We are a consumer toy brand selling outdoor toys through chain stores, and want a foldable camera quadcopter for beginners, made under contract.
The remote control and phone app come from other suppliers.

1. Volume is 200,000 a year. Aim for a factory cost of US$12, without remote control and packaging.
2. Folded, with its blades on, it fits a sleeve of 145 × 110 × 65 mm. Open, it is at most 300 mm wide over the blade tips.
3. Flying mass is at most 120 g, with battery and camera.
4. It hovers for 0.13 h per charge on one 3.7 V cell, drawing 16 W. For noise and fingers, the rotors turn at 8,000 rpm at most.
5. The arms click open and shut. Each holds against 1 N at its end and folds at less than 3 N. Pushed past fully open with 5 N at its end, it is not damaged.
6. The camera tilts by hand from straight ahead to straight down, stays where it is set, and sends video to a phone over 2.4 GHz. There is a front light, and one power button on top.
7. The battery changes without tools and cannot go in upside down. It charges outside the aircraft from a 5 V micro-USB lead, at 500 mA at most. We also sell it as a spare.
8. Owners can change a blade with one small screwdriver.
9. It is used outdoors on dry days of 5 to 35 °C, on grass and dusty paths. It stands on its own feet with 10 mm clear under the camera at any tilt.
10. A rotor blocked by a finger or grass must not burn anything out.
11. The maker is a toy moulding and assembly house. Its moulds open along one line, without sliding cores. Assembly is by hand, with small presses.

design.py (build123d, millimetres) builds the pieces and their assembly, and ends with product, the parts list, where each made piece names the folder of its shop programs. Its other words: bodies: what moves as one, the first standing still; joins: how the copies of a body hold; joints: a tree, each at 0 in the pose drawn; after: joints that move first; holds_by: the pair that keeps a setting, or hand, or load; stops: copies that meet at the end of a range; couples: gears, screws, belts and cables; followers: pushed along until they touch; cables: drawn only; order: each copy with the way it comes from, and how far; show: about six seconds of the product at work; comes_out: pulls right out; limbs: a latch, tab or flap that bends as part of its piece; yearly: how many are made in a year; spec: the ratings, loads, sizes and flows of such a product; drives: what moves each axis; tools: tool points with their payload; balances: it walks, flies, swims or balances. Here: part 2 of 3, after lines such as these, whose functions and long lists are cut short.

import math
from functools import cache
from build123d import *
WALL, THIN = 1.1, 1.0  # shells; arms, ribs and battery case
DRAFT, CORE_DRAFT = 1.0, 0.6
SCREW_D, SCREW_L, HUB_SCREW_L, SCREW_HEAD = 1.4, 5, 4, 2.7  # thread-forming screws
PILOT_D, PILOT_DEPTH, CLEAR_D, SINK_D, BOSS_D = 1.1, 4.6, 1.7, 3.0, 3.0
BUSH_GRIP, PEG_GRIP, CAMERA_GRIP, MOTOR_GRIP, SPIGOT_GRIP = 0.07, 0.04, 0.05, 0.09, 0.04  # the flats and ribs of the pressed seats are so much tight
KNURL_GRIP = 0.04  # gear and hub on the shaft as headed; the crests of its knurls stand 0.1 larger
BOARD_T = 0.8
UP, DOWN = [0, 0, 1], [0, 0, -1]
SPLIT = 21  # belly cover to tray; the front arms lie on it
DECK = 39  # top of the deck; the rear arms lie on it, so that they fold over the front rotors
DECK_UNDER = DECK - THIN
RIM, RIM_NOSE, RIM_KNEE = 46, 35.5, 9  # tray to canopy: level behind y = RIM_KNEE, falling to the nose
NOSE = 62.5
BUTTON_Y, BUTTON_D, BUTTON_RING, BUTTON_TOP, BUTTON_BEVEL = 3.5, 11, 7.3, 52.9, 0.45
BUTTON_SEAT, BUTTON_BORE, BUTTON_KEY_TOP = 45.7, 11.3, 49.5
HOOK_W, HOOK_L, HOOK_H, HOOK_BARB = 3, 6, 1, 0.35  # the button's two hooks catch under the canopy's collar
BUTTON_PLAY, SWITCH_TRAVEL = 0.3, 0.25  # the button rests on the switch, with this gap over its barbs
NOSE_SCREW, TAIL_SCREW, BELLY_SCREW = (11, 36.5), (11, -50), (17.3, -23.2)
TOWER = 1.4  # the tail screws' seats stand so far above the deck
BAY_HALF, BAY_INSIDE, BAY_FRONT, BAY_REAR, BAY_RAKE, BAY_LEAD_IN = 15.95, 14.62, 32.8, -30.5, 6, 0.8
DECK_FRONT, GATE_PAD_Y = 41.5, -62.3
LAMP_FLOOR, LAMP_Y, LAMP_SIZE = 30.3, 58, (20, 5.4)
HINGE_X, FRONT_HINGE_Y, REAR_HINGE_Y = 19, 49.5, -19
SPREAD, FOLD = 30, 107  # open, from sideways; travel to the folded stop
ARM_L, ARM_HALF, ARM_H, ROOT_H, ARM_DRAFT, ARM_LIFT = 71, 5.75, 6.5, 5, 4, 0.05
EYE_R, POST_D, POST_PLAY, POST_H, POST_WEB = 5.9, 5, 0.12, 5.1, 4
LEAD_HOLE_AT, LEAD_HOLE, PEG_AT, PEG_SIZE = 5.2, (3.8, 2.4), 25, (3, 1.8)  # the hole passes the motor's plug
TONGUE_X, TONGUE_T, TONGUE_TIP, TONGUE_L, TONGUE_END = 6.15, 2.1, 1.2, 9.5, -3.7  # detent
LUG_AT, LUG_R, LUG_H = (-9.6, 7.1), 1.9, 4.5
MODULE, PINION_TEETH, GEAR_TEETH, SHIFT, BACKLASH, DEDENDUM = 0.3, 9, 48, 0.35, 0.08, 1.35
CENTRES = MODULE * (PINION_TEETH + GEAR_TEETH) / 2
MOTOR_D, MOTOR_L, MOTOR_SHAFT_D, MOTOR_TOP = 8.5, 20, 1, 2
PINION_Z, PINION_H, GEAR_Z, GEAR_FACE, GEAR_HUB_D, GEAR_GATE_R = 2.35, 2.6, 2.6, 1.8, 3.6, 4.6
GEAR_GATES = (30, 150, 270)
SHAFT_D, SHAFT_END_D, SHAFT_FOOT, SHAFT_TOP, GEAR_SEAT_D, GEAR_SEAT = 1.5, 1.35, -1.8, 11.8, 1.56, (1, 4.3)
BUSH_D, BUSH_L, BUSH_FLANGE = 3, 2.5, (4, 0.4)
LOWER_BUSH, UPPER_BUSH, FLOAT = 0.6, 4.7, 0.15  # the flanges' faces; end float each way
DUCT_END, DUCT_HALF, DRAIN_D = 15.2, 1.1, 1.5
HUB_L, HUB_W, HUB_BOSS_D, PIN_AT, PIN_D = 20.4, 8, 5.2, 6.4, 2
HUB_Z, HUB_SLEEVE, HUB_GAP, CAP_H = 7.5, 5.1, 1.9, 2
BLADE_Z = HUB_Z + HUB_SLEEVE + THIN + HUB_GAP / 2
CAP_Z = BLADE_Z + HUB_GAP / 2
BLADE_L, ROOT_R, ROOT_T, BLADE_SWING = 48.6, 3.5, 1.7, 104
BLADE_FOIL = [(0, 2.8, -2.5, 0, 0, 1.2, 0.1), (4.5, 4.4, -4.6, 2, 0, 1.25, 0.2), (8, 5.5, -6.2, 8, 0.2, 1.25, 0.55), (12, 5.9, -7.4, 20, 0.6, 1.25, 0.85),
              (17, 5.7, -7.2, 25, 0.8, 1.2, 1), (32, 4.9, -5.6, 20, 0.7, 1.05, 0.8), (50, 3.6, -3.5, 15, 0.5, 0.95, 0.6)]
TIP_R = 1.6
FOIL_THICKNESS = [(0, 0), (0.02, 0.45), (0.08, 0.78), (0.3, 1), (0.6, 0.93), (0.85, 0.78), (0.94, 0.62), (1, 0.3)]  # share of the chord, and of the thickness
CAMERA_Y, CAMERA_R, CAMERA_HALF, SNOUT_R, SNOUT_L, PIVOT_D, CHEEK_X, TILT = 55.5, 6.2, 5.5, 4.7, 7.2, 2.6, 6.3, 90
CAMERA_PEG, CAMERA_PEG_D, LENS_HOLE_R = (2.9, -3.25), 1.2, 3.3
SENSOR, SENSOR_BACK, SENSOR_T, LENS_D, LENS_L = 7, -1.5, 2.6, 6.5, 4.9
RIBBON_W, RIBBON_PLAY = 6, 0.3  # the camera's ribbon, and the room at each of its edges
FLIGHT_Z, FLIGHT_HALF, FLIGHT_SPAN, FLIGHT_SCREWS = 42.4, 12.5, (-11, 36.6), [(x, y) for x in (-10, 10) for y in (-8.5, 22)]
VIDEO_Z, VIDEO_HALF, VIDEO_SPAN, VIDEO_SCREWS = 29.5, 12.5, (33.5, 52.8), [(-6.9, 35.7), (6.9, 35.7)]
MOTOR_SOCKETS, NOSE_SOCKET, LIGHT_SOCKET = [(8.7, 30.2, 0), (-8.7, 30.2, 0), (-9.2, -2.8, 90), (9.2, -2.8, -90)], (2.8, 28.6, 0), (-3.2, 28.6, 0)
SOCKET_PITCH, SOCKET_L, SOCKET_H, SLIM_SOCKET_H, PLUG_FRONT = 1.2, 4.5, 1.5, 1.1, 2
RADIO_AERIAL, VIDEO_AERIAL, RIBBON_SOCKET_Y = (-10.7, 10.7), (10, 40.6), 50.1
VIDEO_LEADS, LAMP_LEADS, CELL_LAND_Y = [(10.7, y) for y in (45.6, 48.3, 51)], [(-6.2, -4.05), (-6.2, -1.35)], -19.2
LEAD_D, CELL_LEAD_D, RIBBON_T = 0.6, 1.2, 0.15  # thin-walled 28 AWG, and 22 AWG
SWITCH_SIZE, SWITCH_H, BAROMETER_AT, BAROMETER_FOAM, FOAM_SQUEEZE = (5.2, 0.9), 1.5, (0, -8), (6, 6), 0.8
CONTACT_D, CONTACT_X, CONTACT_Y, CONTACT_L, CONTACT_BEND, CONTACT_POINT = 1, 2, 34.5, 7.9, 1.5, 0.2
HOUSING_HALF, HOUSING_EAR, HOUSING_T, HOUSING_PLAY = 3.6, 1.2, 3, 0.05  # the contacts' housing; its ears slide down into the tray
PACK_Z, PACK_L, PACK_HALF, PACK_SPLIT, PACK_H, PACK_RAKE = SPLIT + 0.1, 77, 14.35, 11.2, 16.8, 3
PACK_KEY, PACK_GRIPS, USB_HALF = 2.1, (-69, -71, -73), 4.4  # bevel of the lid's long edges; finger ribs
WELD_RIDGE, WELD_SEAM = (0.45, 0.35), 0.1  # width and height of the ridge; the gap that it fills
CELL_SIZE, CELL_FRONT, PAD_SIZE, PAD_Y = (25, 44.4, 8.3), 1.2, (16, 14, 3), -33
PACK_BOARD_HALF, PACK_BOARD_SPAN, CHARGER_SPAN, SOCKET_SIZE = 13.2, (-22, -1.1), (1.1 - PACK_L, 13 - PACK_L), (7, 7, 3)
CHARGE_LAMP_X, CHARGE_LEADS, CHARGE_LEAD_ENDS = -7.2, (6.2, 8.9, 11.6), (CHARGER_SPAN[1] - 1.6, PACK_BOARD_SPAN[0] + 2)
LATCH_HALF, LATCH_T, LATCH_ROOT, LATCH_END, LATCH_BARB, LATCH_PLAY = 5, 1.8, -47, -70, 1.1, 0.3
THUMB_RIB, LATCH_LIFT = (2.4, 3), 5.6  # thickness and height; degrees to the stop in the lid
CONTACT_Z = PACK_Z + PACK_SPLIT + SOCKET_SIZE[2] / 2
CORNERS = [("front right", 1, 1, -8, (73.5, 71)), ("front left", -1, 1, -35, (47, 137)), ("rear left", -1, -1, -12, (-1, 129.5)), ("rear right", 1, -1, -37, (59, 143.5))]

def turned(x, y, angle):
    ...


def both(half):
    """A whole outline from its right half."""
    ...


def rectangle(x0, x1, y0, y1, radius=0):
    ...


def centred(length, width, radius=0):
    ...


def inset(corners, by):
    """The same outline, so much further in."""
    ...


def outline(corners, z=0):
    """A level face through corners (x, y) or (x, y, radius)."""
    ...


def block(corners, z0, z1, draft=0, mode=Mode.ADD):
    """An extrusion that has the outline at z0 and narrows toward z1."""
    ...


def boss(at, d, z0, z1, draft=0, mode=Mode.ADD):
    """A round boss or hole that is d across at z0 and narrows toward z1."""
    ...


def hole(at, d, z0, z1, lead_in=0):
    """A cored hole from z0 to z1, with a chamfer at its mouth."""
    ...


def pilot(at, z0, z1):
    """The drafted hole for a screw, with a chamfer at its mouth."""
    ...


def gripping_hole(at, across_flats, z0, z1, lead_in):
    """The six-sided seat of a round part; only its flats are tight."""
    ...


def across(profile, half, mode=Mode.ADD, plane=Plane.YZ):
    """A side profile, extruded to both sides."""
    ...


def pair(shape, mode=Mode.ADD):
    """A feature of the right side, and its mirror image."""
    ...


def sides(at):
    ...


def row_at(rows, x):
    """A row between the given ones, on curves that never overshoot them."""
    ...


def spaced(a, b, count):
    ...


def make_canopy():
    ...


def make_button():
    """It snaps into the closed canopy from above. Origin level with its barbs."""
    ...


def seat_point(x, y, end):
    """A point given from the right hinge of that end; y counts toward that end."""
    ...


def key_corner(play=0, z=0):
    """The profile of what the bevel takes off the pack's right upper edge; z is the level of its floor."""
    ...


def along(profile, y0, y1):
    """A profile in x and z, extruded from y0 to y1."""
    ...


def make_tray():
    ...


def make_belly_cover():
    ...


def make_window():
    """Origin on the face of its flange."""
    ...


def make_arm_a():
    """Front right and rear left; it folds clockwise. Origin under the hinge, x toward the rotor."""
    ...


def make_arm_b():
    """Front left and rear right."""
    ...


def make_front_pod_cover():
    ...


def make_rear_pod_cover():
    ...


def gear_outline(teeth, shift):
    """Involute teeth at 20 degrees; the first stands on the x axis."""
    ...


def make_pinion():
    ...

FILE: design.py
def gear_gates():
    """Three pips on the web take the gates, so that no scar lies on a face that runs."""
    return [turned(GEAR_GATE_R, 0, angle) for angle in GEAR_GATES]


def make_main_gear():
    """Origin under its teeth."""
    foot, top = LOWER_BUSH + FLOAT - GEAR_Z, UPPER_BUSH - FLOAT - GEAR_Z
    with BuildPart() as gear:
        extrude(gear_outline(GEAR_TEETH, -SHIFT), GEAR_FACE, (0, 0, 1))
        for z0, z1 in ((0, 0.4), (GEAR_FACE, GEAR_FACE - 0.4)):
            boss((0, 0), MODULE * GEAR_TEETH - 3, z0, z1, 10, Mode.SUBTRACT)
        for end in (foot, top):
            boss((0, 0), GEAR_HUB_D, GEAR_FACE / 2, end, DRAFT)
        for at in gear_gates():
            boss(at, 1.5, GEAR_FACE / 2, top, 3)
        with PolarLocations(3.8, 6):
            Cylinder(1.2, 10, mode=Mode.SUBTRACT)
        hole((0, 0), GEAR_SEAT_D - KNURL_GRIP, top, foot, 0.2)
    return gear.part


SHAFT_PROFILE = [(0, SHAFT_FOOT), (SHAFT_D / 2 - 0.2, SHAFT_FOOT), (SHAFT_D / 2, SHAFT_FOOT + 0.3),
                 (SHAFT_D / 2, GEAR_SEAT[0]), (GEAR_SEAT_D / 2, GEAR_SEAT[0]), (GEAR_SEAT_D / 2, GEAR_SEAT[1]), (SHAFT_D / 2, GEAR_SEAT[1]),
                 (SHAFT_D / 2, HUB_Z - 0.15), (SHAFT_END_D / 2, HUB_Z), (SHAFT_END_D / 2, SHAFT_TOP - 0.3), (SHAFT_END_D / 2 - 0.15, SHAFT_TOP), (0, SHAFT_TOP)]


def make_rotor_shaft():
    """Cross-knurled under gear and hub, against torque and lift; the hub stops on its shoulder. Heights as in the arm."""
    with BuildPart() as shaft:
        with BuildSketch(Plane.XZ):
            add(outline(SHAFT_PROFILE))
        revolve(axis=Axis.Z)
    return shaft.part


def make_bush():
    """Origin on the face of its flange."""
    with BuildPart() as bush:
        boss((0, 0), BUSH_FLANGE[0], 0, BUSH_FLANGE[1])
        boss((0, 0), BUSH_D, 0, BUSH_L)
        hole((0, 0), SHAFT_D + 0.04, 0, BUSH_L)
    return bush.part


def make_motor_can():
    """Origin on its front face."""
    with BuildPart() as can:
        boss((0, 0), MOTOR_D, 0, -MOTOR_L)
        chamfer(can.edges().filter_by(GeomType.CIRCLE), 0.2)
        boss((0, 0), 2.6, 0, 0.25)
        hole((0, 0), MOTOR_D - 0.9, -1, 3 - MOTOR_L)
        boss((0, 0), MOTOR_D - 2.3, -1, 4.3 - MOTOR_L)  # magnet
        hole((0, 0), MOTOR_SHAFT_D + 0.04, 1, 4 - MOTOR_L)
    return can.part


def make_motor_armature():
    """The wound cup on its shaft."""
    with BuildPart() as armature:
        boss((0, 0), MOTOR_D - 1.2, -1.5, 3.2 - MOTOR_L)
        hole((0, 0), MOTOR_D - 2, -1.5, 4.1 - MOTOR_L)
        boss((0, 0), MOTOR_SHAFT_D, 4 - MOTOR_L, PINION_Z + PINION_H - MOTOR_TOP)
    return armature.part


# ================================================================ rotors
def make_hub():
    """Origin under its sleeve."""
    plate, top = HUB_SLEEVE + THIN, CAP_Z - HUB_Z
    with BuildPart() as hub:
        with BuildSketch(Plane.XY.offset(HUB_SLEEVE)):
            SlotOverall(HUB_L, HUB_W)
        extrude(amount=THIN)
        boss((0, 0), 4, HUB_SLEEVE, 0, DRAFT)
        boss((0, 0), HUB_BOSS_D, plate, top)
        for at in sides((PIN_AT, 0)):
            boss(at, PIN_D, plate, top + 0.5)
            boss(at, PIN_D, top + 0.5, top + 0.8, 40)
        hole((0, 0), SHAFT_END_D - KNURL_GRIP, 0, SHAFT_TOP - HUB_Z + 0.1, 0.1)
        pilot((0, 0), top, SHAFT_TOP - HUB_Z)
    return hub.part


def make_hub_cap():
    """The hub's two pins key it, so its screw carries no torque."""
    with BuildPart() as cap:
        with BuildSketch():
            SlotOverall(HUB_L, HUB_W)
        extrude(amount=CAP_H)
        chamfer(cap.edges().group_by(Axis.Z)[-1], 0.8)
        groove = lambda at: [(at - 0.45, CAP_H + 0.1), (at, CAP_H - 0.15), (at + 0.45, CAP_H + 0.1)]
        for x in (-PIN_AT, PIN_AT):
            across(groove(x), HUB_W, Mode.SUBTRACT, Plane.XZ)
            hole((x, 0), PIN_D + 0.1, 0, 0.9)
        across(groove(0), HUB_L, Mode.SUBTRACT)
        hole((0, 0), SINK_D + 0.2, CAP_H, CAP_H - 1.2)
        hole((0, 0), CLEAR_D, 0, CAP_H)
    return cap.part


def foil(x, u):
    """A point on the blade's middle line at x, the share u of the chord behind the leading edge."""
    _, lead, tail, pitch, camber, _, drop = row_at(BLADE_FOIL, x)
    y = lead + (tail - lead) * u
    return Vector(x, y, y * math.tan(math.radians(pitch)) - drop - camber * (2 * u - 1) ** 2)


def foil_section(x):
    """An aerofoil: round at the nose, thickest at a third of the chord, and thin at the trailing edge."""
    thickness = row_at(BLADE_FOIL, x)[5]
    rows = [(u, -share) for u, share in FOIL_THICKNESS[:0:-1]] + FOIL_THICKNESS
    points, steps = [foil(x, u) + (0, 0, share * thickness / 2) for u, share in rows], [math.copysign(math.sqrt(u), share) for u, share in rows]
    return Wire([Edge.make_spline(points, parameters=steps), Edge.make_line(points[-1], points[0])])


@cache
def make_blade_ccw():
    """Origin on its pin, x toward the tip; the leading edge is at +y."""
    sections = [foil_section(x) for x in spaced(BLADE_FOIL[0][0], BLADE_FOIL[-1][0], 21)]
    lead, tail = (foil(BLADE_L, u).Y for u in (-0.02, 1.02))
    tip = [(-1, 10, 0), (BLADE_L - 20, 10, 0), (BLADE_L, lead, TIP_R), (BLADE_L, tail, TIP_R), (BLADE_L - 20, -10, 0), (-1, -10, 0)]
    tongue = [(0, 3.3, 0), (9.7, 1.7, 1.85), (9.7, -1.7, 1.85), (0, -3.3, 0)]
    with BuildPart() as blade:
        add(Solid.make_loft(sections))
        block(tip, -10, 10, mode=Mode.INTERSECT)
        boss((0, 0), 2 * ROOT_R, -ROOT_T / 2, ROOT_T / 2)
        block(tongue, -ROOT_T / 2, ROOT_T / 2)
        block(inset([(3.4, 2.74, 0), *tongue[1:3], (3.4, -2.74, 0)], 0.8), ROOT_T, ROOT_T / 2 - 0.4, mode=Mode.SUBTRACT)
        hole((0, 0), PIN_D + 0.2, -ROOT_T, ROOT_T)
    return blade.part


def make_blade_cw():
    with BuildPart() as blade:
        add(mirror(make_blade_ccw(), Plane.XZ, mode=Mode.PRIVATE))
    return blade.part


# ================================================================ camera
def camera_skin(wall=0):
    """The right half of the camera's barrel and snout, or the room in it. Origin on the tilt axis, y along the lens, z along the pivot."""
    with BuildPart() as skin:
        add(Solid.make_cylinder(SNOUT_R - wall * 1.1, SNOUT_L - wall, Plane((0, 0, 0), x_dir=(0, 0, -1), z_dir=(0, 1, 0))))
        across([(SNOUT_L - wall, 0), (SNOUT_L - wall - 0.1, CAMERA_HALF), (12, CAMERA_HALF), (12, 0)], 8, Mode.SUBTRACT)
        block(rectangle(-10, 10, -10, 10), 0, -10, mode=Mode.SUBTRACT)
        boss((0, 0), 2 * (CAMERA_R - wall), 0, CAMERA_HALF - wall, DRAFT)
    return skin.part


def camera_openings():
    """The hole for the lens, and the slit that takes the ribbon from the sensor's back through cradle and barrel."""
    slit = Solid.extrude_taper(outline(rectangle(-0.95, 0.95, -CAMERA_R - 2, SENSOR_BACK + 0.5)), (0, 0, 1 + RIBBON_W / 2 + RIBBON_PLAY), 4)
    return [Solid.make_cylinder(LENS_HOLE_R, 4, Plane((0, SNOUT_L - 2, 0), x_dir=(0, 0, -1), z_dir=(0, 1, 0))), Pos(0, 0, -1) * slit]


def camera_half(pegs):
    """The right half has the pegs; x points down."""
    half = SENSOR / 2 + 0.08
    with BuildPart() as shell:
        add(camera_skin())
        stop = math.degrees(math.atan2(WALL, CAMERA_R + 0.3)) + TILT - 90
        block([turned(x, y, stop) for x, y, _ in rectangle(CAMERA_R - 0.5, CAMERA_R + 1.5, 0, 1.2)], 0, 2.5)  # finger tab, and the stop for looking down
        add(camera_skin(THIN), mode=Mode.SUBTRACT)
        with BuildPart(mode=Mode.PRIVATE) as cradle:
            block(rectangle(-CAMERA_R, CAMERA_R, -CAMERA_R, SENSOR_BACK + SENSOR_T + 1.25), CAMERA_HALF - 0.5, 1.7)
            boss((0, 0), 2 * CAMERA_R - THIN, 0, CAMERA_HALF, mode=Mode.INTERSECT)
            block(rectangle(-half, half, SENSOR_BACK - 0.08, SENSOR_BACK + SENSOR_T + 0.08), 0, half, mode=Mode.SUBTRACT)
            block(rectangle(-3.2, 3.2, -CAMERA_R, SENSOR_BACK - 1.2), 0, CAMERA_HALF, mode=Mode.SUBTRACT)
            add(Solid.make_cylinder(LENS_D / 2 + 0.1, 5, Plane((0, 0, 0), x_dir=(0, 0, -1), z_dir=(0, 1, 0))), mode=Mode.SUBTRACT)
        add(cradle.part)
        add(camera_openings(), mode=Mode.SUBTRACT)
        boss((0, 0), PIVOT_D, CAMERA_HALF - 0.2, CHEEK_X + 2)
        for at in sides(CAMERA_PEG):
            boss(at, 3.25, CAMERA_HALF - 0.5, 0)
            if pegs:
                boss(at, CAMERA_PEG_D, 0, -1.6)
            else:
                gripping_hole(at, CAMERA_PEG_D - CAMERA_GRIP, 0, 2, 0.25)
    return shell.part


def make_camera_right():
    return camera_half(True)


def make_camera_left():
    with BuildPart() as shell:
        add(mirror(camera_half(False), Plane.YZ, mode=Mode.PRIVATE))
    return shell.part


def make_camera_module():
    """Origin on the tilt axis, z along the lens."""
    with BuildPart() as module:
        block(centred(SENSOR, SENSOR), SENSOR_BACK, SENSOR_BACK + SENSOR_T)
        boss((0, 0), LENS_D, 0, SENSOR_BACK + SENSOR_T + LENS_L)
        boss((0, 0), 4, SENSOR_BACK + SENSOR_T + LENS_L, SENSOR_BACK + SENSOR_T + LENS_L - 0.6, 55, Mode.SUBTRACT)
    return module.part


def make_friction_ring():
    with BuildPart() as ring:
        Torus(1.75, 0.5)
    return ring.part


# ================================================================ boards
FLIGHT_PLAN = both([(FLIGHT_HALF - 4.6, FLIGHT_SPAN[1], 0), (FLIGHT_HALF, FLIGHT_SPAN[1] - 4.6, 0), (FLIGHT_HALF, FLIGHT_SPAN[0], 0)])
VIDEO_PLAN = both([(VIDEO_HALF, VIDEO_SPAN[1], 0), (VIDEO_HALF, NOSE_SCREW[1] + 4, 0), (NOSE_SCREW[0] - 2, NOSE_SCREW[1] + 0.5, 0), (NOSE_SCREW[0] - 2, VIDEO_SPAN[0], 0)])
LAMP_PLAN = rectangle(-LAMP_SIZE[0] / 2, LAMP_SIZE[0] / 2, -LAMP_SIZE[1], 0)
PACK_BOARD_PLAN = rectangle(-PACK_BOARD_HALF, PACK_BOARD_HALF, *PACK_BOARD_SPAN)
CHARGER_PLAN = both([(PACK_BOARD_HALF, CHARGER_SPAN[1], 0), (PACK_BOARD_HALF, CHARGER_SPAN[0] + 1.5, 0), (PACK_BOARD_HALF - 1.5, CHARGER_SPAN[0], 0)])
FOAM_PLAN, PAD_PLAN = centred(BAROMETER_FOAM[0], BAROMETER_FOAM[0], 0.5), centred(*PAD_SIZE[:2], 1)
CONTACT_HOLE = CONTACT_D + 0.2


def bare_board(plan, screws=(), pins=()):
    with BuildPart() as board:
        block(plan, 0, BOARD_T)
        for places, d in ((screws, CLEAR_D), (pins, CONTACT_HOLE)):
            for at in places:
                hole(at, d, 0, BOARD_T)
    return board.part


def make_flight_board():
    return bare_board(FLIGHT_PLAN, FLIGHT_SCREWS, sides((CONTACT_X, CONTACT_Y)))


def make_video_board():
    return bare_board(VIDEO_PLAN, VIDEO_SCREWS)


def make_light_board():
    return bare_board(LAMP_PLAN)


def make_battery_board():
    return bare_board(PACK_BOARD_PLAN)


def make_charger_board():
    return bare_board(CHARGER_PLAN)


def make_switch_body():
    with BuildPart() as switch:
        Box(SWITCH_SIZE[0], SWITCH_SIZE[0], SWITCH_SIZE[1], align=(Align.CENTER, Align.CENTER, Align.MIN))
        hole((0, 0), 2.06, SWITCH_SIZE[1], 0.15)
    return switch.part


def make_switch_plunger():
    with BuildPart() as plunger:
        boss((0, 0), 2, 0.15 + SWITCH_TRAVEL, SWITCH_H)
    return plunger.part


def plug_plan(ways, key):
    """One corner is cut off as the key: the right (1) or the left (-1)."""
    half = SOCKET_PITCH * (ways - 1) / 2 + 0.95
    return [(key * x, y) for x, y in ((-half, -1.4), (half - 0.6, -1.4), (half, -0.8), (half, PLUG_FRONT), (-half, PLUG_FRONT))]


def way_places(ways):
    return [SOCKET_PITCH * ((ways - 1) / 2 - k) for k in range(ways)]


def socket(ways, height=SOCKET_H, key=1):
    """Pico-EZmate, 1.2 mm pitch: the plug is pressed in from above, and its leads leave toward +y."""
    half = SOCKET_PITCH * (ways - 1) / 2 + 1.5
    with BuildPart() as body:
        block(rectangle(-half, half, -2, SOCKET_L - 2), 0, height)
        block(plug_plan(ways, key), 0.3, height, mode=Mode.SUBTRACT)
        block(inset(plug_plan(ways, key), -0.25), height, height - 0.25, 45, Mode.SUBTRACT)
        for x in way_places(ways):
            block(rectangle(x - 0.4, x + 0.4, 0, SOCKET_L), 0.5, height, mode=Mode.SUBTRACT)
    return body.part


def plug(ways, height=SOCKET_H, key=1):
    with BuildPart() as body:
        block(inset(plug_plan(ways, key), -0.01), 0.3, height + 0.1)
    return body.part


def make_motor_socket():
    return socket(2)


def make_motor_plug():
    return plug(2)


def make_nose_socket():
    return socket(3)


def make_nose_plug():
    return plug(3)


def make_light_socket():
    """The slim type, which takes no motor's plug."""
    return socket(2, SLIM_SOCKET_H, -1)


def make_light_plug():
    return plug(2, SLIM_SOCKET_H, -1)


def make_barometer_foam():
    """Open cells and no adhesive; the canopy presses it round the sensor."""
    with BuildPart() as foam:
        block(FOAM_PLAN, 0, BAROMETER_FOAM[1])
    return foam.part


CONTACT_RISE = FLIGHT_Z + BOARD_T + 0.8 - CONTACT_Z


def make_contact():
    """A bent pin: soldered into the flight board above, plugged into the battery behind. Origin at its corner."""
    with BuildPart() as pin:
        with BuildLine() as path:
            FilletPolyline((0, 0, CONTACT_RISE), (0, 0, 0), (0, -CONTACT_L, 0), radius=CONTACT_BEND)
        with BuildSketch(Plane.XY.offset(CONTACT_RISE)):
            Circle(CONTACT_D / 2)
        sweep(path=path.wire())
        chamfer([*pin.faces().sort_by(Axis.Y)[0].edges(), *pin.faces().sort_by(Axis.Z)[-1].edges()], CONTACT_POINT)
    return pin.part


def housed_contacts():
    """The two pins as they lie in their housing."""
    return [Rot(90, 0, 0) * Pos(x, 0, 0) * make_contact() for x in (-CONTACT_X, CONTACT_X)]


def make_contact_housing():
    """Moulded over both pins, and stands against the flight board. Origin between their corners; z points forward, y down."""
    top, foot, ear = CONTACT_Z - FLIGHT_Z, CONTACT_D / 2 + THIN, HOUSING_HALF + HOUSING_EAR
    with BuildPart() as housing:
        for half, z in ((HOUSING_HALF, -HOUSING_T / 2), (ear, HOUSING_T / 2)):
            block(both([(half, top), (half, foot - 0.5), (half - 0.5, foot)]), 0, z)
        add(housed_contacts(), mode=Mode.SUBTRACT)
    return housing.part


# ================================================================ battery; origin under the middle of its front face
def pack_plan(by=0):
    return inset([(-PACK_HALF, -PACK_L, 3), (PACK_HALF, -PACK_L, 3), (PACK_HALF, 0, 1), (-PACK_HALF, 0, 1)], by)


def pack_rake(by=0):
    return [(PACK_RAKE - PACK_L + by, -1), (-PACK_L + by, PACK_SPLIT - 2), (-PACK_L - 5, PACK_SPLIT - 2), (-PACK_L - 5, -1)]


LATCH_Y = BAY_REAR + 1.8 - BAY_FRONT + LATCH_PLAY  # the barb's face, just ahead of the belly cover's rear rim


def usb_notch():
    """Room in the case's rim for the flared mouth of the micro-USB socket."""
    with BuildPart() as notch:
        block(rectangle(-USB_HALF, USB_HALF, -PACK_L - 1, 2 - PACK_L), PACK_SPLIT + 0.1, PACK_SPLIT - BOARD_T, 3)
    return notch.part


def make_battery_case():
    cell_rear, (rib_t, rib_h) = LATCH_ROOT + THIN, THUMB_RIB
    with BuildPart() as room:
        block(pack_plan(THIN), PACK_SPLIT, THIN, CORE_DRAFT)
        across(pack_rake(THIN), 20, Mode.SUBTRACT)
    with BuildPart() as case:
        block(pack_plan(), PACK_SPLIT, 0, CORE_DRAFT)
        for y in PACK_GRIPS:
            block(both([(PACK_HALF - 0.6, y - 0.7), (PACK_HALF + 0.6, y - 0.4), (PACK_HALF + 0.6, y + 0.4), (PACK_HALF - 0.6, y + 0.7)]), PACK_SPLIT, 1.5, CORE_DRAFT)
        across(pack_rake(), 20, Mode.SUBTRACT)
        across([(0, BAY_LEAD_IN + 0.1), (0, -0.1), (-BAY_LEAD_IN - 0.2, -0.1)], 20, Mode.SUBTRACT)
        add([room.part, usb_notch()], mode=Mode.SUBTRACT)
        for side in (1, -1):
            for y in (-4, PACK_BOARD_SPAN[0] + 2, -40, CHARGER_SPAN[0] + 4.5, CHARGER_SPAN[1] - 1.5):  # ribs that guide the cell and carry the boards
                block(rectangle(*sorted((side * (CELL_SIZE[0] / 2 + 0.1), side * (PACK_HALF - 0.5))), y - 0.6, y + 0.6), 0.5, PACK_SPLIT - BOARD_T, CORE_DRAFT)
        # The latch is a tongue in the floor, with a barb and a thumb rib; its root is the rib behind the cell
        slit = [(LATCH_HALF + THIN, LATCH_END - THIN, 0.5), (LATCH_HALF + THIN, LATCH_ROOT, 0.45), (LATCH_HALF, LATCH_ROOT, 0.45), (LATCH_HALF, LATCH_END + 1, 0)]
        block(both(slit), -1, THIN + 0.5, mode=Mode.SUBTRACT)
        block(rectangle(0.5 - PACK_HALF, PACK_HALF - 0.5, LATCH_ROOT, cell_rear), 0.5, 4, CORE_DRAFT)
        for side in (1, -1):  # ribs beside the tongue keep its root from tilting
            block(rectangle(*sorted(side * (LATCH_HALF + THIN + x) for x in (0.1, 1.1)), PACK_RAKE - PACK_L - 0.45, LATCH_ROOT + 0.5), 0.5, 3.9, CORE_DRAFT)
        across([(cell_rear - 0.2, 0), (LATCH_Y + 3.2, 0), (LATCH_Y + 0.6, -LATCH_BARB), (LATCH_Y, -LATCH_BARB), (LATCH_Y, 0), (LATCH_END + rib_t, 0),
                (LATCH_END + rib_t - 0.1, -rib_h, 0.5), (LATCH_END + 0.1, -rib_h, 0.5), (LATCH_END, 0), (LATCH_END + 0.05, LATCH_T), (LATCH_ROOT, LATCH_T, 1.3),
                (LATCH_ROOT + 0.3, LATCH_T + 1), (cell_rear - 0.2, LATCH_T + 1)], LATCH_HALF)
    return case.part


def lid_openings():
    """For the contacts in front, and for the micro-USB plug and the charging lamp behind."""
    openings = [(0, 0, SOCKET_SIZE[0] / 2 - 0.4, SOCKET_SIZE[2] - 0.2), (0, -PACK_L, USB_HALF - 0.2, 3.1), (CHARGE_LAMP_X, -PACK_L, 1.3, 2.6)]
    return [Pos(x, y, -1) * Solid.extrude_taper(outline(centred(2 * half + 0.4, 3.6)), (0, 0, h + 1), 3) for x, y, half, h in openings]


def lid_room(wall):
    """What lies inside the lid's skin of this thickness."""
    with BuildPart() as room:
        block(pack_plan(wall), 0, PACK_H - PACK_SPLIT - wall, DRAFT)
        pair(along(key_corner(-wall * math.sqrt(2), -PACK_SPLIT), -PACK_L, 0), Mode.SUBTRACT)
    return room.part


def weld_ridge():
    """The energy director on the lid's rim. Its tip is drawn into the case by what the horn melts and spreads in the seam."""
    width, height = WELD_RIDGE
    with BuildPart() as ridge:
        block(pack_plan((THIN - width) / 2), WELD_SEAM, WELD_SEAM - height, 30)
        block(pack_plan((THIN + width) / 2 - height * math.tan(math.radians(30))), WELD_SEAM - height, WELD_SEAM, 30, Mode.SUBTRACT)
    return ridge.part


def make_battery_lid():
    """Origin on the case's rim."""
    top = PACK_H - PACK_SPLIT
    pad_top = THIN + CELL_SIZE[2] + PAD_SIZE[2] * 0.7 - PACK_SPLIT
    stop_y = CHARGER_SPAN[1] + 0.2
    stop_z = LATCH_T + (LATCH_ROOT - stop_y) * math.tan(math.radians(LATCH_LIFT)) - PACK_SPLIT
    lead_in = Solid.make_loft([(Plane.XZ.offset(-y) * outline(key_corner(play, -PACK_SPLIT))).outer_wire() for y, play in ((-1.2, 0.1), (0.1, -0.7))], True)
    with BuildPart() as lid:
        block(pack_plan(), WELD_SEAM, top, DRAFT)
        chamfer(lid.edges().group_by(Axis.Z)[-1], 0.4)
        add(lid_room(WALL), mode=Mode.SUBTRACT)
        add(weld_ridge())
        for side in (1, -1):
            span = lambda inner, outer: sorted((side * (PACK_HALF - inner), side * (PACK_HALF - outer)))
            for y in (-9, PACK_BOARD_SPAN[0] + 4, CHARGER_SPAN[0] + 6):  # ribs on the boards
                block(rectangle(*span(1.7, 0.5), y - 0.55, y + 0.55), top - 0.5, 0, CORE_DRAFT)
            for y0, y1 in ((PACK_BOARD_SPAN[0] - 6, PACK_BOARD_SPAN[0] - 0.15), (CHARGER_SPAN[1] + 0.15, CHARGER_SPAN[1] + 6)):  # tongues that locate it, and back the boards against their plugs
                block(rectangle(*span(2.3, 0.5), y0 - 0.08, y1 + 0.08), top - 0.5, 0, CORE_DRAFT)
                block(rectangle(*span(2.22, THIN + 0.12), y0, y1), 0, -1.2)
            block(rectangle(*sorted((side * 4, side * 5.1)), PAD_Y - 6, PAD_Y + 6), top - 0.5, pad_top, CORE_DRAFT)  # ribs on the pad
        block([(x, stop_y + y) for x, y in both([(3.5, -0.1), (3.5, 1.15), (0.62, 1.15), (0.62, 3.5)])], top - 0.5, stop_z, CORE_DRAFT)  # keeps the latch from being bent too far
        pair(along(key_corner(0, -PACK_SPLIT), -PACK_L, 0), Mode.SUBTRACT)
        pair(lead_in, Mode.SUBTRACT)
        add(lid_openings(), mode=Mode.SUBTRACT)
        with BuildSketch(Plane.XY.offset(top - 2)):
            with Locations((0, -49)), GridLocations(3.2, 10, 6, 2):
                SlotOverall(7, 1.3, rotation=90)
        extrude(amount=3, mode=Mode.SUBTRACT)
    return lid.part


def make_cell():
    with BuildPart() as cell:
        Box(*CELL_SIZE, align=(Align.CENTER, Align.MAX, Align.MIN))
        fillet(cell.edges().filter_by(Axis.Y), 1.5)
    return cell.part


def make_cell_pad():
    with BuildPart() as pad:
        block(PAD_PLAN, 0, PAD_SIZE[2])
    return pad.part


def make_battery_socket():
    """Two sprung sleeves with funnels, for 1 mm pins 4 mm apart."""
    with BuildPart() as socket:
        Box(*SOCKET_SIZE, align=(Align.CENTER, Align.MAX, Align.MIN))
        for x in (-CONTACT_X, CONTACT_X):
            mouth = Plane((x, 0, SOCKET_SIZE[2] / 2), z_dir=(0, -1, 0))
            add([Solid.make_cylinder(CONTACT_D / 2 + 0.01, SOCKET_SIZE[1] - 1, mouth), Solid.make_cone(CONTACT_D / 2 + 0.6, CONTACT_D / 2 - 0.1, 1.2, mouth)], mode=Mode.SUBTRACT)
    return socket.part


def make_screw(length=SCREW_L):
    """Pan head with a cross recess; origin under the head."""
    r, head = SCREW_D / 2, SCREW_HEAD / 2
    with BuildPart() as screw:
        with BuildSketch(Plane.XZ):
            add(outline([(0, -length), (0.15, -length), (r, 1.12 - length), (r, 0), (head, 0), (head, 0.67), (0.95, 1.16), (0, 1.16)]))
        revolve(axis=Axis.Z)
        for plane in (Plane.XZ, Plane.YZ):
            across([(-0.8, 1.2), (0, 0.4), (0.8, 1.2)], 0.17, Mode.SUBTRACT, plane)
    return screw.part


def make_hub_screw():
    return make_screw(HUB_SCREW_L)


# ================================================================ places
def arm_place(side, end):
    heading = 90 - side * (90 - end * SPREAD)
    return Location((side * HINGE_X, seat_point(0, 0, end)[1], (SPLIT if end > 0 else DECK) + ARM_LIFT), (0, 0, heading))


ARMS = [arm_place(side, end) for _, side, end, _, _ in CORNERS]
PODS = [arm * Pos(ARM_L, 0, 0) for arm in ARMS]
MOTORS = [pod * Pos(-CENTRES, 0, MOTOR_TOP) for pod in PODS]
HUBS = [Location(pod.position, (0, 0, corner[3])) for pod, corner in zip(PODS, CORNERS)]
BLADES = [[Location((hub * Pos(way * PIN_AT, 0, BLADE_Z)).position, (0, 0, heading)) for way, heading in zip((1, -1), corner[4])] for hub, corner in zip(HUBS, CORNERS)]
PACK = Pos(0, BAY_FRONT, PACK_Z)
CAMERA = Pos(0, CAMERA_Y, SPLIT)
*MOTOR_PLUGS, NOSE_PLUG, LIGHT_PLUG = [Location((x, y, FLIGHT_Z + BOARD_T), (0, 0, turn)) for x, y, turn in (*MOTOR_SOCKETS, NOSE_SOCKET, LIGHT_SOCKET)]
FACING_FORWARD, FROM_BELOW = Rot(-90, 0, 0), Rot(180, 0, 0)
LAMP = Pos(0, LAMP_Y, LAMP_FLOOR) * FACING_FORWARD

if __name__ == "__main__":
    arm_a, arm_b, front_cover, rear_cover = make_arm_a(), make_arm_b(), make_front_pod_cover(), make_rear_pod_cover()
    can, armature, pinion, gear, shaft, bush = make_motor_can(), make_motor_armature(), make_pinion(), make_main_gear(), make_rotor_shaft(), make_bush()

    hub, cap, blade_ccw, blade_cw, screw, contact, ring = make_hub(), make_hub_cap(), make_blade_ccw(), make_blade_cw(), make_screw(), make_contact(), make_friction_ring()
    motor_socket, motor_plug, hub_screw = make_motor_socket(), make_motor_plug(), make_hub_screw()
    hinges = [(side * HINGE_X, seat_point(0, 0, end)[1], (SPLIT if end > 0 else DECK) + POST_WEB - THIN) for _, side, end, _, _ in CORNERS]
    assembly = Compound(children=[
        Location() * make_tray(),  # Body tray-1
        Location() * make_canopy(),  # Canopy-1
        Location() * make_belly_cover(),  # Belly cover-1
        Pos(0, BUTTON_Y, BUTTON_SEAT) * make_button(),  # Power button-1
        Pos(0, NOSE - 1.33, LAMP_FLOOR) * FACING_FORWARD * make_window(),  # Light window-1
        *[place * arm_a for place in ARMS[0::2]],  # Arm A
        *[place * arm_b for place in ARMS[1::2]],  # Arm B
        *[place * front_cover for place in PODS[:2]],  # Front pod cover
        *[place * rear_cover for place in PODS[2:]],  # Rear pod cover
        *[place * can for place in MOTORS[0::2]],  # Motor can CW
        *[place * can for place in MOTORS[1::2]],  # Motor can CCW
        *[place * armature for place in MOTORS[0::2]],  # Motor armature CW
        *[place * armature for place in MOTORS[1::2]],  # Motor armature CCW
        *[place * Pos(-CENTRES, 0, PINION_Z) * pinion for place in PODS],  # Pinion
        *[place * Pos(0, 0, GEAR_Z) * Rot(0, 0, 180 / GEAR_TEETH) * gear for place in PODS],  # Main gear
        *[place * shaft for place in PODS],  # Rotor shaft
        *[place * seat * bush for place in PODS for seat in (Pos(0, 0, UPPER_BUSH), Pos(0, 0, LOWER_BUSH) * FROM_BELOW)],  # Bush
        *[place * Pos(0, 0, HUB_Z) * hub for place in HUBS],  # Propeller hub
        *[place * Pos(0, 0, CAP_Z) * cap for place in HUBS],  # Hub cap
        *[place * blade_ccw for places in BLADES[0::2] for place in places],  # Propeller blade CCW
        *[place * blade_cw for places in BLADES[1::2] for place in places],  # Propeller blade CW
        CAMERA * Rot(0, 90, 0) * make_camera_right(),  # Camera housing right-1
        CAMERA * Rot(0, -90, 0) * make_camera_left(),  # Camera housing left-1
        CAMERA * FACING_FORWARD * make_camera_module(),  # Camera module-1
        *[CAMERA * Pos(side * (CAMERA_HALF + CHEEK_X) / 2, 0, 0) * Rot(0, 90, 0) * ring for side in (1, -1)],  # Friction ring
        Pos(0, 0, FLIGHT_Z) * make_flight_board(),  # Flight board-1
        Pos(0, 0, VIDEO_Z) * make_video_board(),  # Video board-1
        LAMP * make_light_board(),  # Light board-1
        Pos(0, BUTTON_Y, FLIGHT_Z + BOARD_T) * make_switch_body(),  # Switch body-1
        Pos(0, BUTTON_Y, FLIGHT_Z + BOARD_T) * make_switch_plunger(),  # Switch plunger-1
        Pos(*BAROMETER_AT, FLIGHT_Z + BOARD_T) * make_barometer_foam(),  # Barometer foam-1
        *[place * motor_socket for place in MOTOR_PLUGS],  # Motor socket
        *[place * motor_plug for place in MOTOR_PLUGS],  # Motor plug
        NOSE_PLUG * make_nose_socket(),  # Nose socket-1
        NOSE_PLUG * make_nose_plug(),  # Nose plug-1
        LIGHT_PLUG * make_light_socket(),  # Light socket-1
        LIGHT_PLUG * make_light_plug(),  # Light plug-1
        *[Pos(*at, CONTACT_Z) * contact for at in sides((CONTACT_X, CONTACT_Y))],  # Battery contact
        Pos(0, CONTACT_Y, CONTACT_Z) * FACING_FORWARD * make_contact_housing(),  # Contact housing-1
        PACK * make_battery_case(),  # Battery case-1
        PACK * Pos(0, 0, PACK_SPLIT) * make_battery_lid(),  # Battery lid-1
        PACK * Pos(0, -CELL_FRONT, THIN) * make_cell(),  # Battery cell-1
        PACK * Pos(0, PAD_Y, THIN + CELL_SIZE[2]) * make_cell_pad(),  # Cell pad-1
        PACK * Pos(0, 0, PACK_SPLIT - BOARD_T) * make_battery_board(),  # Battery board-1
        PACK * Pos(0, 0, PACK_SPLIT - BOARD_T) * make_charger_board(),  # Charger board-1
        PACK * Pos(0, -WALL - 0.15, PACK_SPLIT) * make_battery_socket(),  # Battery socket-1
        *[place * Pos(0, 0, CAP_Z + CAP_H - 1.2) * hub_screw for place in HUBS],  # Hub screw
        *[place * Pos(LUG_AT[0], side * LUG_AT[1], -THIN) * FROM_BELOW * screw for place in PODS for side in (1, -1)],  # Pod screw
        *[Pos(*at) * FROM_BELOW * screw for at in hinges],  # Hinge screw
        *[Pos(*at, z) * FROM_BELOW * screw for place, z in ((BELLY_SCREW, SPLIT - WALL), (NOSE_SCREW, DECK_UNDER), (TAIL_SCREW, DECK + TOWER - THIN)) for at in sides(place)],  # Shell screw
        *[Pos(*at, FLIGHT_Z + BOARD_T) * screw for at in FLIGHT_SCREWS],  # Board screw
        *[Pos(*at, VIDEO_Z + BOARD_T) * screw for at in VIDEO_SCREWS],  # Board screw
    ])


# ================================================================ product
RATIO = GEAR_TEETH / PINION_TEETH
TOE_IN = 5  # of the blades, when stowed side by side


def made(folder, material, finish="#292b2f plastic"):
    return {"folder": folder, "material": material, "finish": finish}


def put(*copies, way=UP, travel=25, **more):
    return {"put": list(copies), "from": way, "travel": travel, **more}


def xyz(place, *point):
    return [round(v, 3) for v in (place * Pos(*point)).position]


def wrapped(angle):
    return (angle + 180) % 360 - 180


bodies, joins, joints, stops, couples, followers, limbs, drives, groups = {"body": []}, [], [], [], [], [], [], [], []
straight, stowed, spun = {}, {}, {}
for k, (corner, side, end, hub_heading, blade_headings) in enumerate(CORNERS):
    n, hand = k + 1, side * end  # hand 1: the rotor turns anticlockwise, and the arm folds clockwise
    arm_copy = f"Arm {'A' if hand > 0 else 'B'}-{k // 2 + 1}"
    cover = f"{'Front' if end > 0 else 'Rear'} pod cover-{k % 2 + 1}"
    blades = [f"Propeller blade {'CCW' if hand > 0 else 'CW'}-{k // 2 * 2 + j}" for j in (1, 2)]
    upper, lower, pod_screws = f"Bush-{2 * n - 1}", f"Bush-{2 * n}", [f"Pod screw-{2 * n - j}" for j in (1, 0)]
    motor = [f"Motor {half} {'CW' if hand > 0 else 'CCW'}-{k // 2 + 1}" for half in ("can", "armature")]  # the gears turn its direction round
    fold, rotor, seat = f"{corner} fold", f"{corner} rotor", "Belly cover-1" if end > 0 else "Body tray-1"
    swings = [f"{corner} blade {j}" for j in (1, 2)]
    off_straight = [wrapped(heading - hub_heading - 180 * j) for j, heading in enumerate(blade_headings)]

    bodies[f"{corner} arm"] = [arm_copy, cover, upper, lower, motor[0], *pod_screws]
    bodies[f"{corner} motor"] = [motor[1], f"Pinion-{n}"]
    bodies[rotor] = [f"Rotor shaft-{n}", f"Main gear-{n}", f"Propeller hub-{n}", f"Hub cap-{n}", f"Hub screw-{n}"]
    bodies.update({swing: [blade] for swing, blade in zip(swings, blades)})
    joins += [[upper, arm_copy, "press"], [lower, cover, "press"], [cover, arm_copy, "press"], [motor[0], cover, "press"], [f"Pinion-{n}", motor[1], "press"],
              [f"Main gear-{n}", f"Rotor shaft-{n}", "press"], [f"Propeller hub-{n}", f"Rotor shaft-{n}", "press"]]

    # Stowed, the hub lies across the body and both blades point back along the arm; the front arms fold first and open last
    turn = wrapped(hand * FOLD - hub_heading + (180 if end < 0 else 0))
    stow = {rotor: hand * turn, swings[0]: 90 + TOE_IN - off_straight[0], swings[1]: -90 - TOE_IN - off_straight[1]}
    straight.update({swing: -angle for swing, angle in zip(swings, off_straight)})
    stowed.update({**stow, rotor: 1440 + stow[rotor] % 360})
    spun[rotor] = 1440

    joints += [{"name": fold, "type": "hinge", "on": "body", "moves": f"{corner} arm", "at": xyz(ARMS[k], 0, 0, ROOT_H / 2), "axis": [0, 0, -hand], "range": [0, FOLD],
                "after": stow, "holds_by": [f"{corner} detent", arm_copy]},
               {"name": rotor, "type": "hinge", "on": f"{corner} arm", "moves": rotor, "at": xyz(PODS[k], 0, 0, GEAR_Z), "axis": [0, 0, hand]},
               {"name": f"{corner} motor", "type": "hinge", "on": f"{corner} arm", "moves": f"{corner} motor", "at": xyz(MOTORS[k], 0, 0, 0), "axis": [0, 0, hand]}]
    for j, (swing, angle) in enumerate(zip(swings, off_straight)):
        joints.append({"name": swing, "type": "hinge", "on": rotor, "moves": swing, "at": xyz(BLADES[k][j], 0, 0, 0), "axis": UP,
                       "range": [-BLADE_SWING - angle, BLADE_SWING - angle], "after": {swings[1 - j]: -off_straight[1 - j]}, "holds_by": "load"})
    stops += [{"joint": fold, "at": at, "between": [arm_copy, "Body tray-1"]} for at in (0, FOLD)]
    couples.append({"follows": f"{corner} motor", "drive": rotor, "ratio": -RATIO, "between": [f"Pinion-{n}", f"Main gear-{n}"]})
    # 0.65 and 1.2 mN m at the motor, and 42,000 rpm
    drives.append({"joint": rotor, "by": motor, "rated": 0.0033, "peak": 0.006, "speed": 47000})

    floor = SPLIT if end > 0 else DECK
    tongue = [[side * x, y, z] for (x, y), z in ((seat_point(-TONGUE_X - TONGUE_T - 0.5, TONGUE_END - 0.4, end), floor - 1.5), (seat_point(-TONGUE_X + 1.5, TONGUE_L - 0.85, end), floor + ROOT_H + 0.3))]
    x, y = seat_point(-TONGUE_X - TONGUE_T / 2, TONGUE_L, end)
    limbs.append({"name": f"{corner} detent", "of": seat, "box": [[f(a, b) for a, b in zip(*tongue)] for f in (min, max)], "at": [side * x, y, floor + 2], "axis": [0, 0, -hand], "range": [0, 4.5]})
    followers.append({"joint": f"{corner} detent", "between": [f"{corner} detent", arm_copy], "toward": -1})

    groups += [{"group": f"motor {n}", "steps": [{"put": motor}, put(f"Pinion-{n}", travel=6)]},
               {"group": f"cover {n}", "steps": [{"put": [cover]}, put(lower, travel=8), put(f"@motor {n}")]},
               {"group": f"shaft {n}", "steps": [{"put": [f"Rotor shaft-{n}"]}, put(f"Main gear-{n}", way=DOWN, travel=10)]},
               # The hub is pressed on before the cover shuts the pod, with the shaft's bare foot on the anvil, so that the gear's seat carries none of the force
               {"group": f"arm {n}", "steps": [{"put": [arm_copy]}, put(upper, way=DOWN, travel=12), put(f"@shaft {n}", way=DOWN, travel=15), put(f"Propeller hub-{n}", travel=8),
                                               put(f"@cover {n}", way=DOWN, travel=15), put(*pod_screws, way=DOWN), *[put(blade, travel=10) for blade in blades[::-1]],
                                               put(f"Hub cap-{n}", travel=6), put(f"Hub screw-{n}", travel=8)]}]

hooks = [{"name": f"{name} button hook", "of": "Power button-1", "at": [side * (BUTTON_D - THIN) / 2, BUTTON_Y, BUTTON_SEAT + HOOK_L], "axis": [0, side, 0], "range": [0, 3.5],
          "box": [[f(side * (BUTTON_D / 2 - 2), side * (BUTTON_D / 2 + 1)), way * (HOOK_W + THIN) / 2, z] for f, way, z in ((min, -1, -HOOK_H - 0.2), (max, 1, HOOK_L - 0.05))]}
         for name, side in (("right", 1), ("left", -1))]

CAMERA_COPIES = ["Camera housing right-1", "Camera housing left-1", "Camera module-1", "Friction ring-1", "Friction ring-2"]
PACK_COPIES = ["Battery case-1", "Battery lid-1", "Battery cell-1", "Cell pad-1", "Battery board-1", "Charger board-1", "Battery socket-1"]
SOCKET_COPIES, PLUG_COPIES = ([*(f"Motor {half}-{n}" for n in range(1, 5)), f"Nose {half}-1", f"Light {half}-1"] for half in ("socket", "plug"))
# Both hands have their plus lead on pin 1 of the plug, as all four sockets have
MOTORS_BOUGHT = {hand: f"coreless brushed DC motor 8520 {hand}, {leads} leads, 3.7 V 2 A, 42000 rpm under load" for hand, leads in (("CW", "red and blue"), ("CCW", "white and black"))}
SWITCH = "tactile switch 5.2 x 5.2 x 1.5, 12 V 50 mA"
SCREW = {"bought": f"TAPPING {SCREW_D}x{SCREW_L}"}


def laid(body, corners, place=Location(), radius=3.5 * LEAD_D):
    """Points and directions of a lead that runs from corner to corner on one body, with round bends."""
    points = [Vector(xyz(place, *corner)) for corner in corners]
    legs = [(b - a).normalized() for a, b in zip(points, points[1:])]
    marks = [(points[0], legs[0])]
    for point, before, after in zip(points[1:], legs, legs[1:]):
        run = radius * math.tan(math.radians(before.get_angle(after)) / 2)
        marks += [(point - before * run, before), (point + after * run, after)]
    marks.append((points[-1], legs[-1]))
    return [[body, *([round(v, 3) for v in vector] for vector in mark)] for k, mark in enumerate(marks) if k == 0 or (mark[0] - marks[k - 1][0]).length > 0.3]


def lead(colour, *runs, d=LEAD_D):
    return {"d": d, "finish": f"{colour} plastic", "through": [mark for run in runs for mark in run]}


def motor_lead(k, lane):
    """From the motor's foot up the duct, along the arm, out of the eye, freely round the hinge boss, and to its plug. lane is 1 or -1."""
    corner, side, end, _, _ = CORNERS[k]
    foot, duct, riser, v, z = MOTOR_TOP - MOTOR_L, ARM_L - DUCT_END + 0.6, LEAD_HOLE_AT - 0.3, -0.35 * lane, 1.7
    over = ROOT_H + (2.4 if end > 0 else 1.3) - v
    in_arm = [(ARM_L - CENTRES - 0.9, v, foot), (duct + 3.5, v, foot - 1.6), (duct, v, foot - 1.6), (duct, v, z), (PEG_AT + 10, v, z), (PEG_AT + 3, v + 3.1, z), (PEG_AT - 3, v + 3.1, z),
              (PEG_AT - 10, v, z), (riser, v, z), (riser, v, over), (riser - 0.9, v + 2, over)]
    x = SOCKET_PITCH / 2 * lane
    if end > 0:
        to_plug = [(x + 7.3, 13.5 - v, -12.6), (x + 3.3, 13.7 - v, -10.4), (x - 1.1, 13.8 - v, -5), (x - 1.1, 12.6 - v, -2.2), (x - 1.1, 5.9, 0.9), (x, 3.2, 0.9), (x, PLUG_FRONT, 0.9)]
    else:
        to_plug = [(x + 4.5, 9.6 + v, 2), (x, 7 + v, 1.9), (x, 3.6, 0.9), (x, PLUG_FRONT, 0.9)]
    return (laid(f"{corner} arm", [(s, -side * end * v, z) for s, v, z in in_arm], ARMS[k]), laid("body", [(side * x, y, z) for x, y, z in to_plug], MOTOR_PLUGS[k]))


def nose_lead(plug_place, way, *onward):
    """From the nose or light plug over the battery pins and the end of the deck."""
    start, top = xyz(plug_place, way, PLUG_FRONT, 0.85), FLIGHT_Z + BOARD_T
    return laid("body", [start, (start[0], CONTACT_Y + 0.5, top + 1.5), (start[0], DECK_FRONT + 1, top - 1), *onward])


def cell_lead(x):
    rear, z, over = -CELL_FRONT - CELL_SIZE[1], THIN + CELL_SIZE[2] / 2, PACK_SPLIT + 2.2
    on_land = PACK_SPLIT + CELL_LEAD_D / 2
    return laid("battery", [(x, rear, z), (x, rear - 4.6, z), (x, rear - 4.6, over), (x, CELL_LAND_Y - 7, over), (x, CELL_LAND_Y - 2.5, on_land), (x, CELL_LAND_Y, on_land)], PACK, 3.4 * CELL_LEAD_D)


def charge_lead(x):
    (rear, front), on_land = CHARGE_LEAD_ENDS, PACK_SPLIT + LEAD_D / 2
    return laid("battery", [(x, rear, PACK_SPLIT), (x, rear, PACK_SPLIT + 2.8), (x, front - 7, PACK_SPLIT + 2.8), (x, front - 2, on_land), (x, front, on_land)], PACK)


# Supply
#   Battery rail: one lithium polymer cell, 3.7 V, 4.3 A in hover and 8.5 A at full thrust, by two 22 AWG leads, the battery board's 10 A fuse and protection, its socket and the two contacts
#   3.0 V, 30 mA: regulator on the flight board, for processor, radio, inertial chip and barometer, which all sit on that board
#   3.3 V, 300 mA: regulator on the video board, behind a boost stage that holds 3.66 V down to 2.5 V in; from it 2.8 V, 15 mA and 1.2 V, 50 mA for the camera
#   5 V, 0.26 A: micro-USB on the charger board, which reaches the battery board and its thermistor by three leads
# Each motor, 2 A at full thrust: its own low-side MOSFET and 20 milliohm shunt on the flight board, by two leads through its arm and a 2.5 A plug
#   Blocked, it would draw 5.5 A. The processor reads the shunt in every pulse, cuts the duty to stay under 2.5 A rms, and stops all four after 0.2 s of stall
#   All four are fed through a second MOSFET of 5 milliohm. Should a motor's own have shorted, a comparator latches it open when a shunt averages over 70 mV for 0.3 s
#   The processor also caps the duty so that a motor's mean voltage is 3.7 V at most, or less if the fastest motors need it, to keep the rotors under 8,000 rpm on a full cell
# Camera: the video board's parallel port, by a ribbon. Video board: the battery rail through a high-side MOSFET, and a serial link, by three leads from the nose plug
# Light strip, 25 mA: a fifth low-side MOSFET, by two leads from the light plug. Power button: the processor's wake-up pin
# There are no brakes, encoders or stop button: the processor cuts the motors, its watchdog resets it if it hangs, and pull-downs hold the MOSFETs off
VIDEO_TOP, RIBBON_TURN = VIDEO_Z + BOARD_T, VIDEO_SPAN[1] + 2.2
cables = [
    *[lead(colour, *motor_lead(k, lane)) for k in range(4) for lane, colour in zip((CORNERS[k][1], -CORNERS[k][1]), (("red", "blue"), ("white", "black"))[k % 2])],
    *[lead(colour, nose_lead(NOSE_PLUG, x, (x + 3, at[1], VIDEO_TOP + 7), (*at, VIDEO_TOP + 4), (*at, VIDEO_TOP))) for colour, x, at in zip(("red", "black", "yellow"), way_places(3), VIDEO_LEADS)],
    *[lead(colour, nose_lead(LIGHT_PLUG, x, xyz(LAMP, *at, -4), xyz(LAMP, *at, 0))) for colour, x, at in zip(("red", "black"), way_places(2), LAMP_LEADS)],
    *[lead(colour, cell_lead(side * CONTACT_X), d=CELL_LEAD_D) for colour, side in (("red", 1), ("black", -1))],
    *[lead(colour, charge_lead(x)) for colour, x in zip(("red", "black", "white"), CHARGE_LEADS)],
    lead("orange", laid("body", [(0, RIBBON_SOCKET_Y + 1.7, VIDEO_TOP + 0.4), (0, RIBBON_TURN, VIDEO_TOP + 0.4), (0, RIBBON_TURN, VIDEO_Z - 1.4), (0, VIDEO_SPAN[1], VIDEO_Z - 1.4)], radius=1),
         laid("camera", [(0, -CAMERA_R - 0.9, 1.7), (0, -CAMERA_R - 0.9, 0.3), (0, SENSOR_BACK, 0.3)], CAMERA, 0.8), d=RIBBON_T),
    # Quarter-wave aerials for the control radio and for Wi-Fi; each is soldered at one end and free at the other
    lead("grey", laid("body", [(*RADIO_AERIAL, FLIGHT_Z + BOARD_T), (*RADIO_AERIAL, RIM + 0.8), (RADIO_AERIAL[0], RADIO_AERIAL[1] - 27.5, RIM + 0.8)])),
    lead("grey", laid("body", [(*VIDEO_AERIAL, VIDEO_Z), (*VIDEO_AERIAL, VIDEO_Z - 3.5), (VIDEO_AERIAL[0] - 27.5, VIDEO_AERIAL[1] - 1, VIDEO_Z - 1.5)])),
]

product = {
    "name": "Foldable camera quadcopter, toy",
    "yearly": 200000,
    "pieces": {
        "Body tray": made("body_tray", "ABS"),
        "Canopy": made("canopy", "ABS"),
        "Belly cover": made("belly_cover", "ABS"),
        "Power button": made("power_button", "ABS"),
        "Light window": made("light_window", "PC", "clear"),
        "Arm A": made("arm_a", "ABS"),
        "Arm B": made("arm_b", "ABS"),
        "Front pod cover": made("front_pod_cover", "PC/ABS"),
        "Rear pod cover": made("rear_pod_cover", "PC/ABS"),
        "Pinion": made("pinion", "PA6", "grey plastic"),
        "Main gear": made("main_gear", "acetal (POM)", "black plastic"),
        "Rotor shaft": made("rotor_shaft", "stainless steel 304", "stainless steel"),
        "Propeller hub": made("propeller_hub", "acetal (POM)"),
        "Hub cap": made("hub_cap", "ABS"),
        "Propeller blade CCW": made("blade_ccw", "PP", "#33363b plastic"),
        "Propeller blade CW": made("blade_cw", "PP", "#33363b plastic"),
        "Camera housing right": made("camera_right", "ABS"),
        "Camera housing left": made("camera_left", "ABS"),
        "Battery case": made("battery_case", "ABS"),
        "Battery lid": made("battery_lid", "ABS"),
        "Battery contact": made("battery_contact", "brass C260", "gold"),
        "Contact housing": made("contact_housing", "PBT-GF30"),
        "Cell pad": made("cell_pad", "foam", "black foam"),
        "Barometer foam": made("barometer_foam", "foam", "black foam"),
        "Flight board": made("flight_board", "FR4", "green plastic"),
        "Video board": made("video_board", "FR4", "green plastic"),
        "Light board": made("light_board", "FR4", "white plastic"),
        "Battery board": made("battery_board", "FR4", "green plastic"),
        "Charger board": made("charger_board", "FR4", "green plastic"),
        **{f"Motor can {hand}": {"bought": name, "finish": "nickel", "material": "steel", "grams": 4.2} for hand, name in MOTORS_BOUGHT.items()},
        **{f"Motor armature {hand}": {"bought": name, "finish": "copper", "material": "copper", "grams": 0.8} for hand, name in MOTORS_BOUGHT.items()},
        "Bush": {"bought": "oiled sintered bronze flanged bush 1.5 x 3 x 2.5", "finish": "bronze", "material": "sintered bronze", "grams": 0.1},
        "Camera module": {"bought": "OV2640 camera module with lens and 21-way ribbon, 2.8 V 0.14 W", "finish": "black plastic", "material": "plastic", "grams": 0.9},
        "Friction ring": {"bought": "ORING 2.5x1"},
        "Switch body": {"bought": SWITCH, "finish": "steel", "material": "plastic", "grams": 0.08},
        "Switch plunger": {"bought": SWITCH, "finish": "brass", "material": "brass", "grams": 0.02},
        **{f"{name} {half.lower()}": {"bought": f"{series} {half.lower()}, {ways}-way, 1.2 mm pitch, 2.5 A", "finish": f"{colour} plastic", "material": "plastic", "grams": 0.015 * ways}
           for name, series, ways in (("Motor", "Pico-EZmate", 2), ("Nose", "Pico-EZmate", 3), ("Light", "Pico-EZmate Slim", 2)) for half, colour in (("Socket", "black"), ("Plug", "white"))},
        "Battery cell": {"bought": "lithium polymer pouch cell 3.7 V 0.6 Ah 25C", "finish": "aluminium", "material": "lithium polymer", "grams": 18},
        "Battery socket": {"bought": "two-pole battery socket for 1 mm pins, 10 A", "finish": "black plastic", "material": "plastic", "grams": 0.3},
        "Hub screw": {"bought": f"TAPPING {SCREW_D}x{HUB_SCREW_L}"},
        **{name: SCREW for name in ("Pod screw", "Hinge screw", "Shell screw", "Board screw")},
    },
    "bodies": {**bodies, "camera": CAMERA_COPIES, "button": ["Power button-1"], "plunger": ["Switch plunger-1"], "battery": PACK_COPIES},
    # The plugs are not pressed for good: friction locks hold them, and they pull out by hand
    # Weld, glue and solder inside the battery are its supplier's work
    "joins": [*joins, ["Camera housing right-1", "Camera housing left-1", "press"], ["Battery lid-1", "Battery case-1", "weld"], ["Cell pad-1", "Battery cell-1", "glue"],
              ["Battery socket-1", "Battery board-1", "solder"], ["Switch body-1", "Flight board-1", "solder"],
              *[[f"Battery contact-{n}", other, how] for n in (1, 2) for other, how in (("Flight board-1", "solder"), ("Contact housing-1", "overmould"))],
              *[[copy, "Flight board-1", "solder"] for copy in SOCKET_COPIES], *[[*copies, "press"] for copies in zip(PLUG_COPIES, SOCKET_COPIES)]],
    "joints": [*joints,
               {"name": "camera tilt", "type": "hinge", "on": "body", "moves": "camera", "at": [0, CAMERA_Y, SPLIT], "axis": [-1, 0, 0], "range": [0, TILT], "holds_by": ["Friction ring-1", "Body tray-1"]},
               # The button lies on the switch, whose dome lifts both when the finger leaves
               {"name": "button", "type": "slide", "on": "body", "moves": "button", "at": [0, BUTTON_Y, BUTTON_SEAT], "axis": DOWN, "range": [-BUTTON_PLAY, SWITCH_TRAVEL], "holds_by": "hand"},
               {"name": "switch", "type": "slide", "on": "body", "moves": "plunger", "at": [0, BUTTON_Y, FLIGHT_Z + BOARD_T + SWITCH_H], "axis": DOWN, "range": [0, SWITCH_TRAVEL]},
               {"name": "battery", "type": "slide", "on": "body", "moves": "battery", "at": [0, 0, PACK_Z + PACK_H / 2], "axis": [0, -1, 0], "range": [0, PACK_L], "comes_out": True,
                "after": {"battery latch": LATCH_LIFT}, "holds_by": ["battery latch", "Belly cover-1"]}],
    "stops": [*stops, {"joint": "camera tilt", "at": 0, "between": ["Camera housing right-1", "Body tray-1"]}, {"joint": "camera tilt", "at": TILT, "between": ["Camera housing right-1", "Belly cover-1"]},
              {"joint": "button", "at": -BUTTON_PLAY, "between": ["right button hook", "Canopy-1"]}, {"joint": "switch", "at": SWITCH_TRAVEL, "between": ["Switch plunger-1", "Switch body-1"]},
              {"joint": "battery", "at": 0, "between": ["Battery case-1", "Belly cover-1"]}, {"joint": "battery latch", "at": LATCH_LIFT, "between": ["battery latch", "Battery lid-1"]}],
    "limbs": [*limbs, *hooks,
              {"name": "battery latch", "of": "Battery case-1", "box": [[-LATCH_HALF - 0.5, LATCH_END - 0.5, -THUMB_RIB[1] - 0.5], [LATCH_HALF + 0.5, LATCH_ROOT - 0.05, LATCH_T + 0.8]],
               "at": xyz(PACK, 0, LATCH_ROOT, LATCH_T / 2), "axis": [-1, 0, 0], "range": [0, LATCH_LIFT]}],
    "couples": couples,
    "followers": [*followers, {"joint": "switch", "between": ["Switch plunger-1", "Power button-1"], "toward": -1}],
    "drives": drives,
    "tools": [{"on": "Camera module-1", "at": [0, CAMERA_Y + SENSOR_BACK + SENSOR_T + LENS_L, SPLIT], "payload_kg": 0}],
    "balances": True,
    "cables": cables,
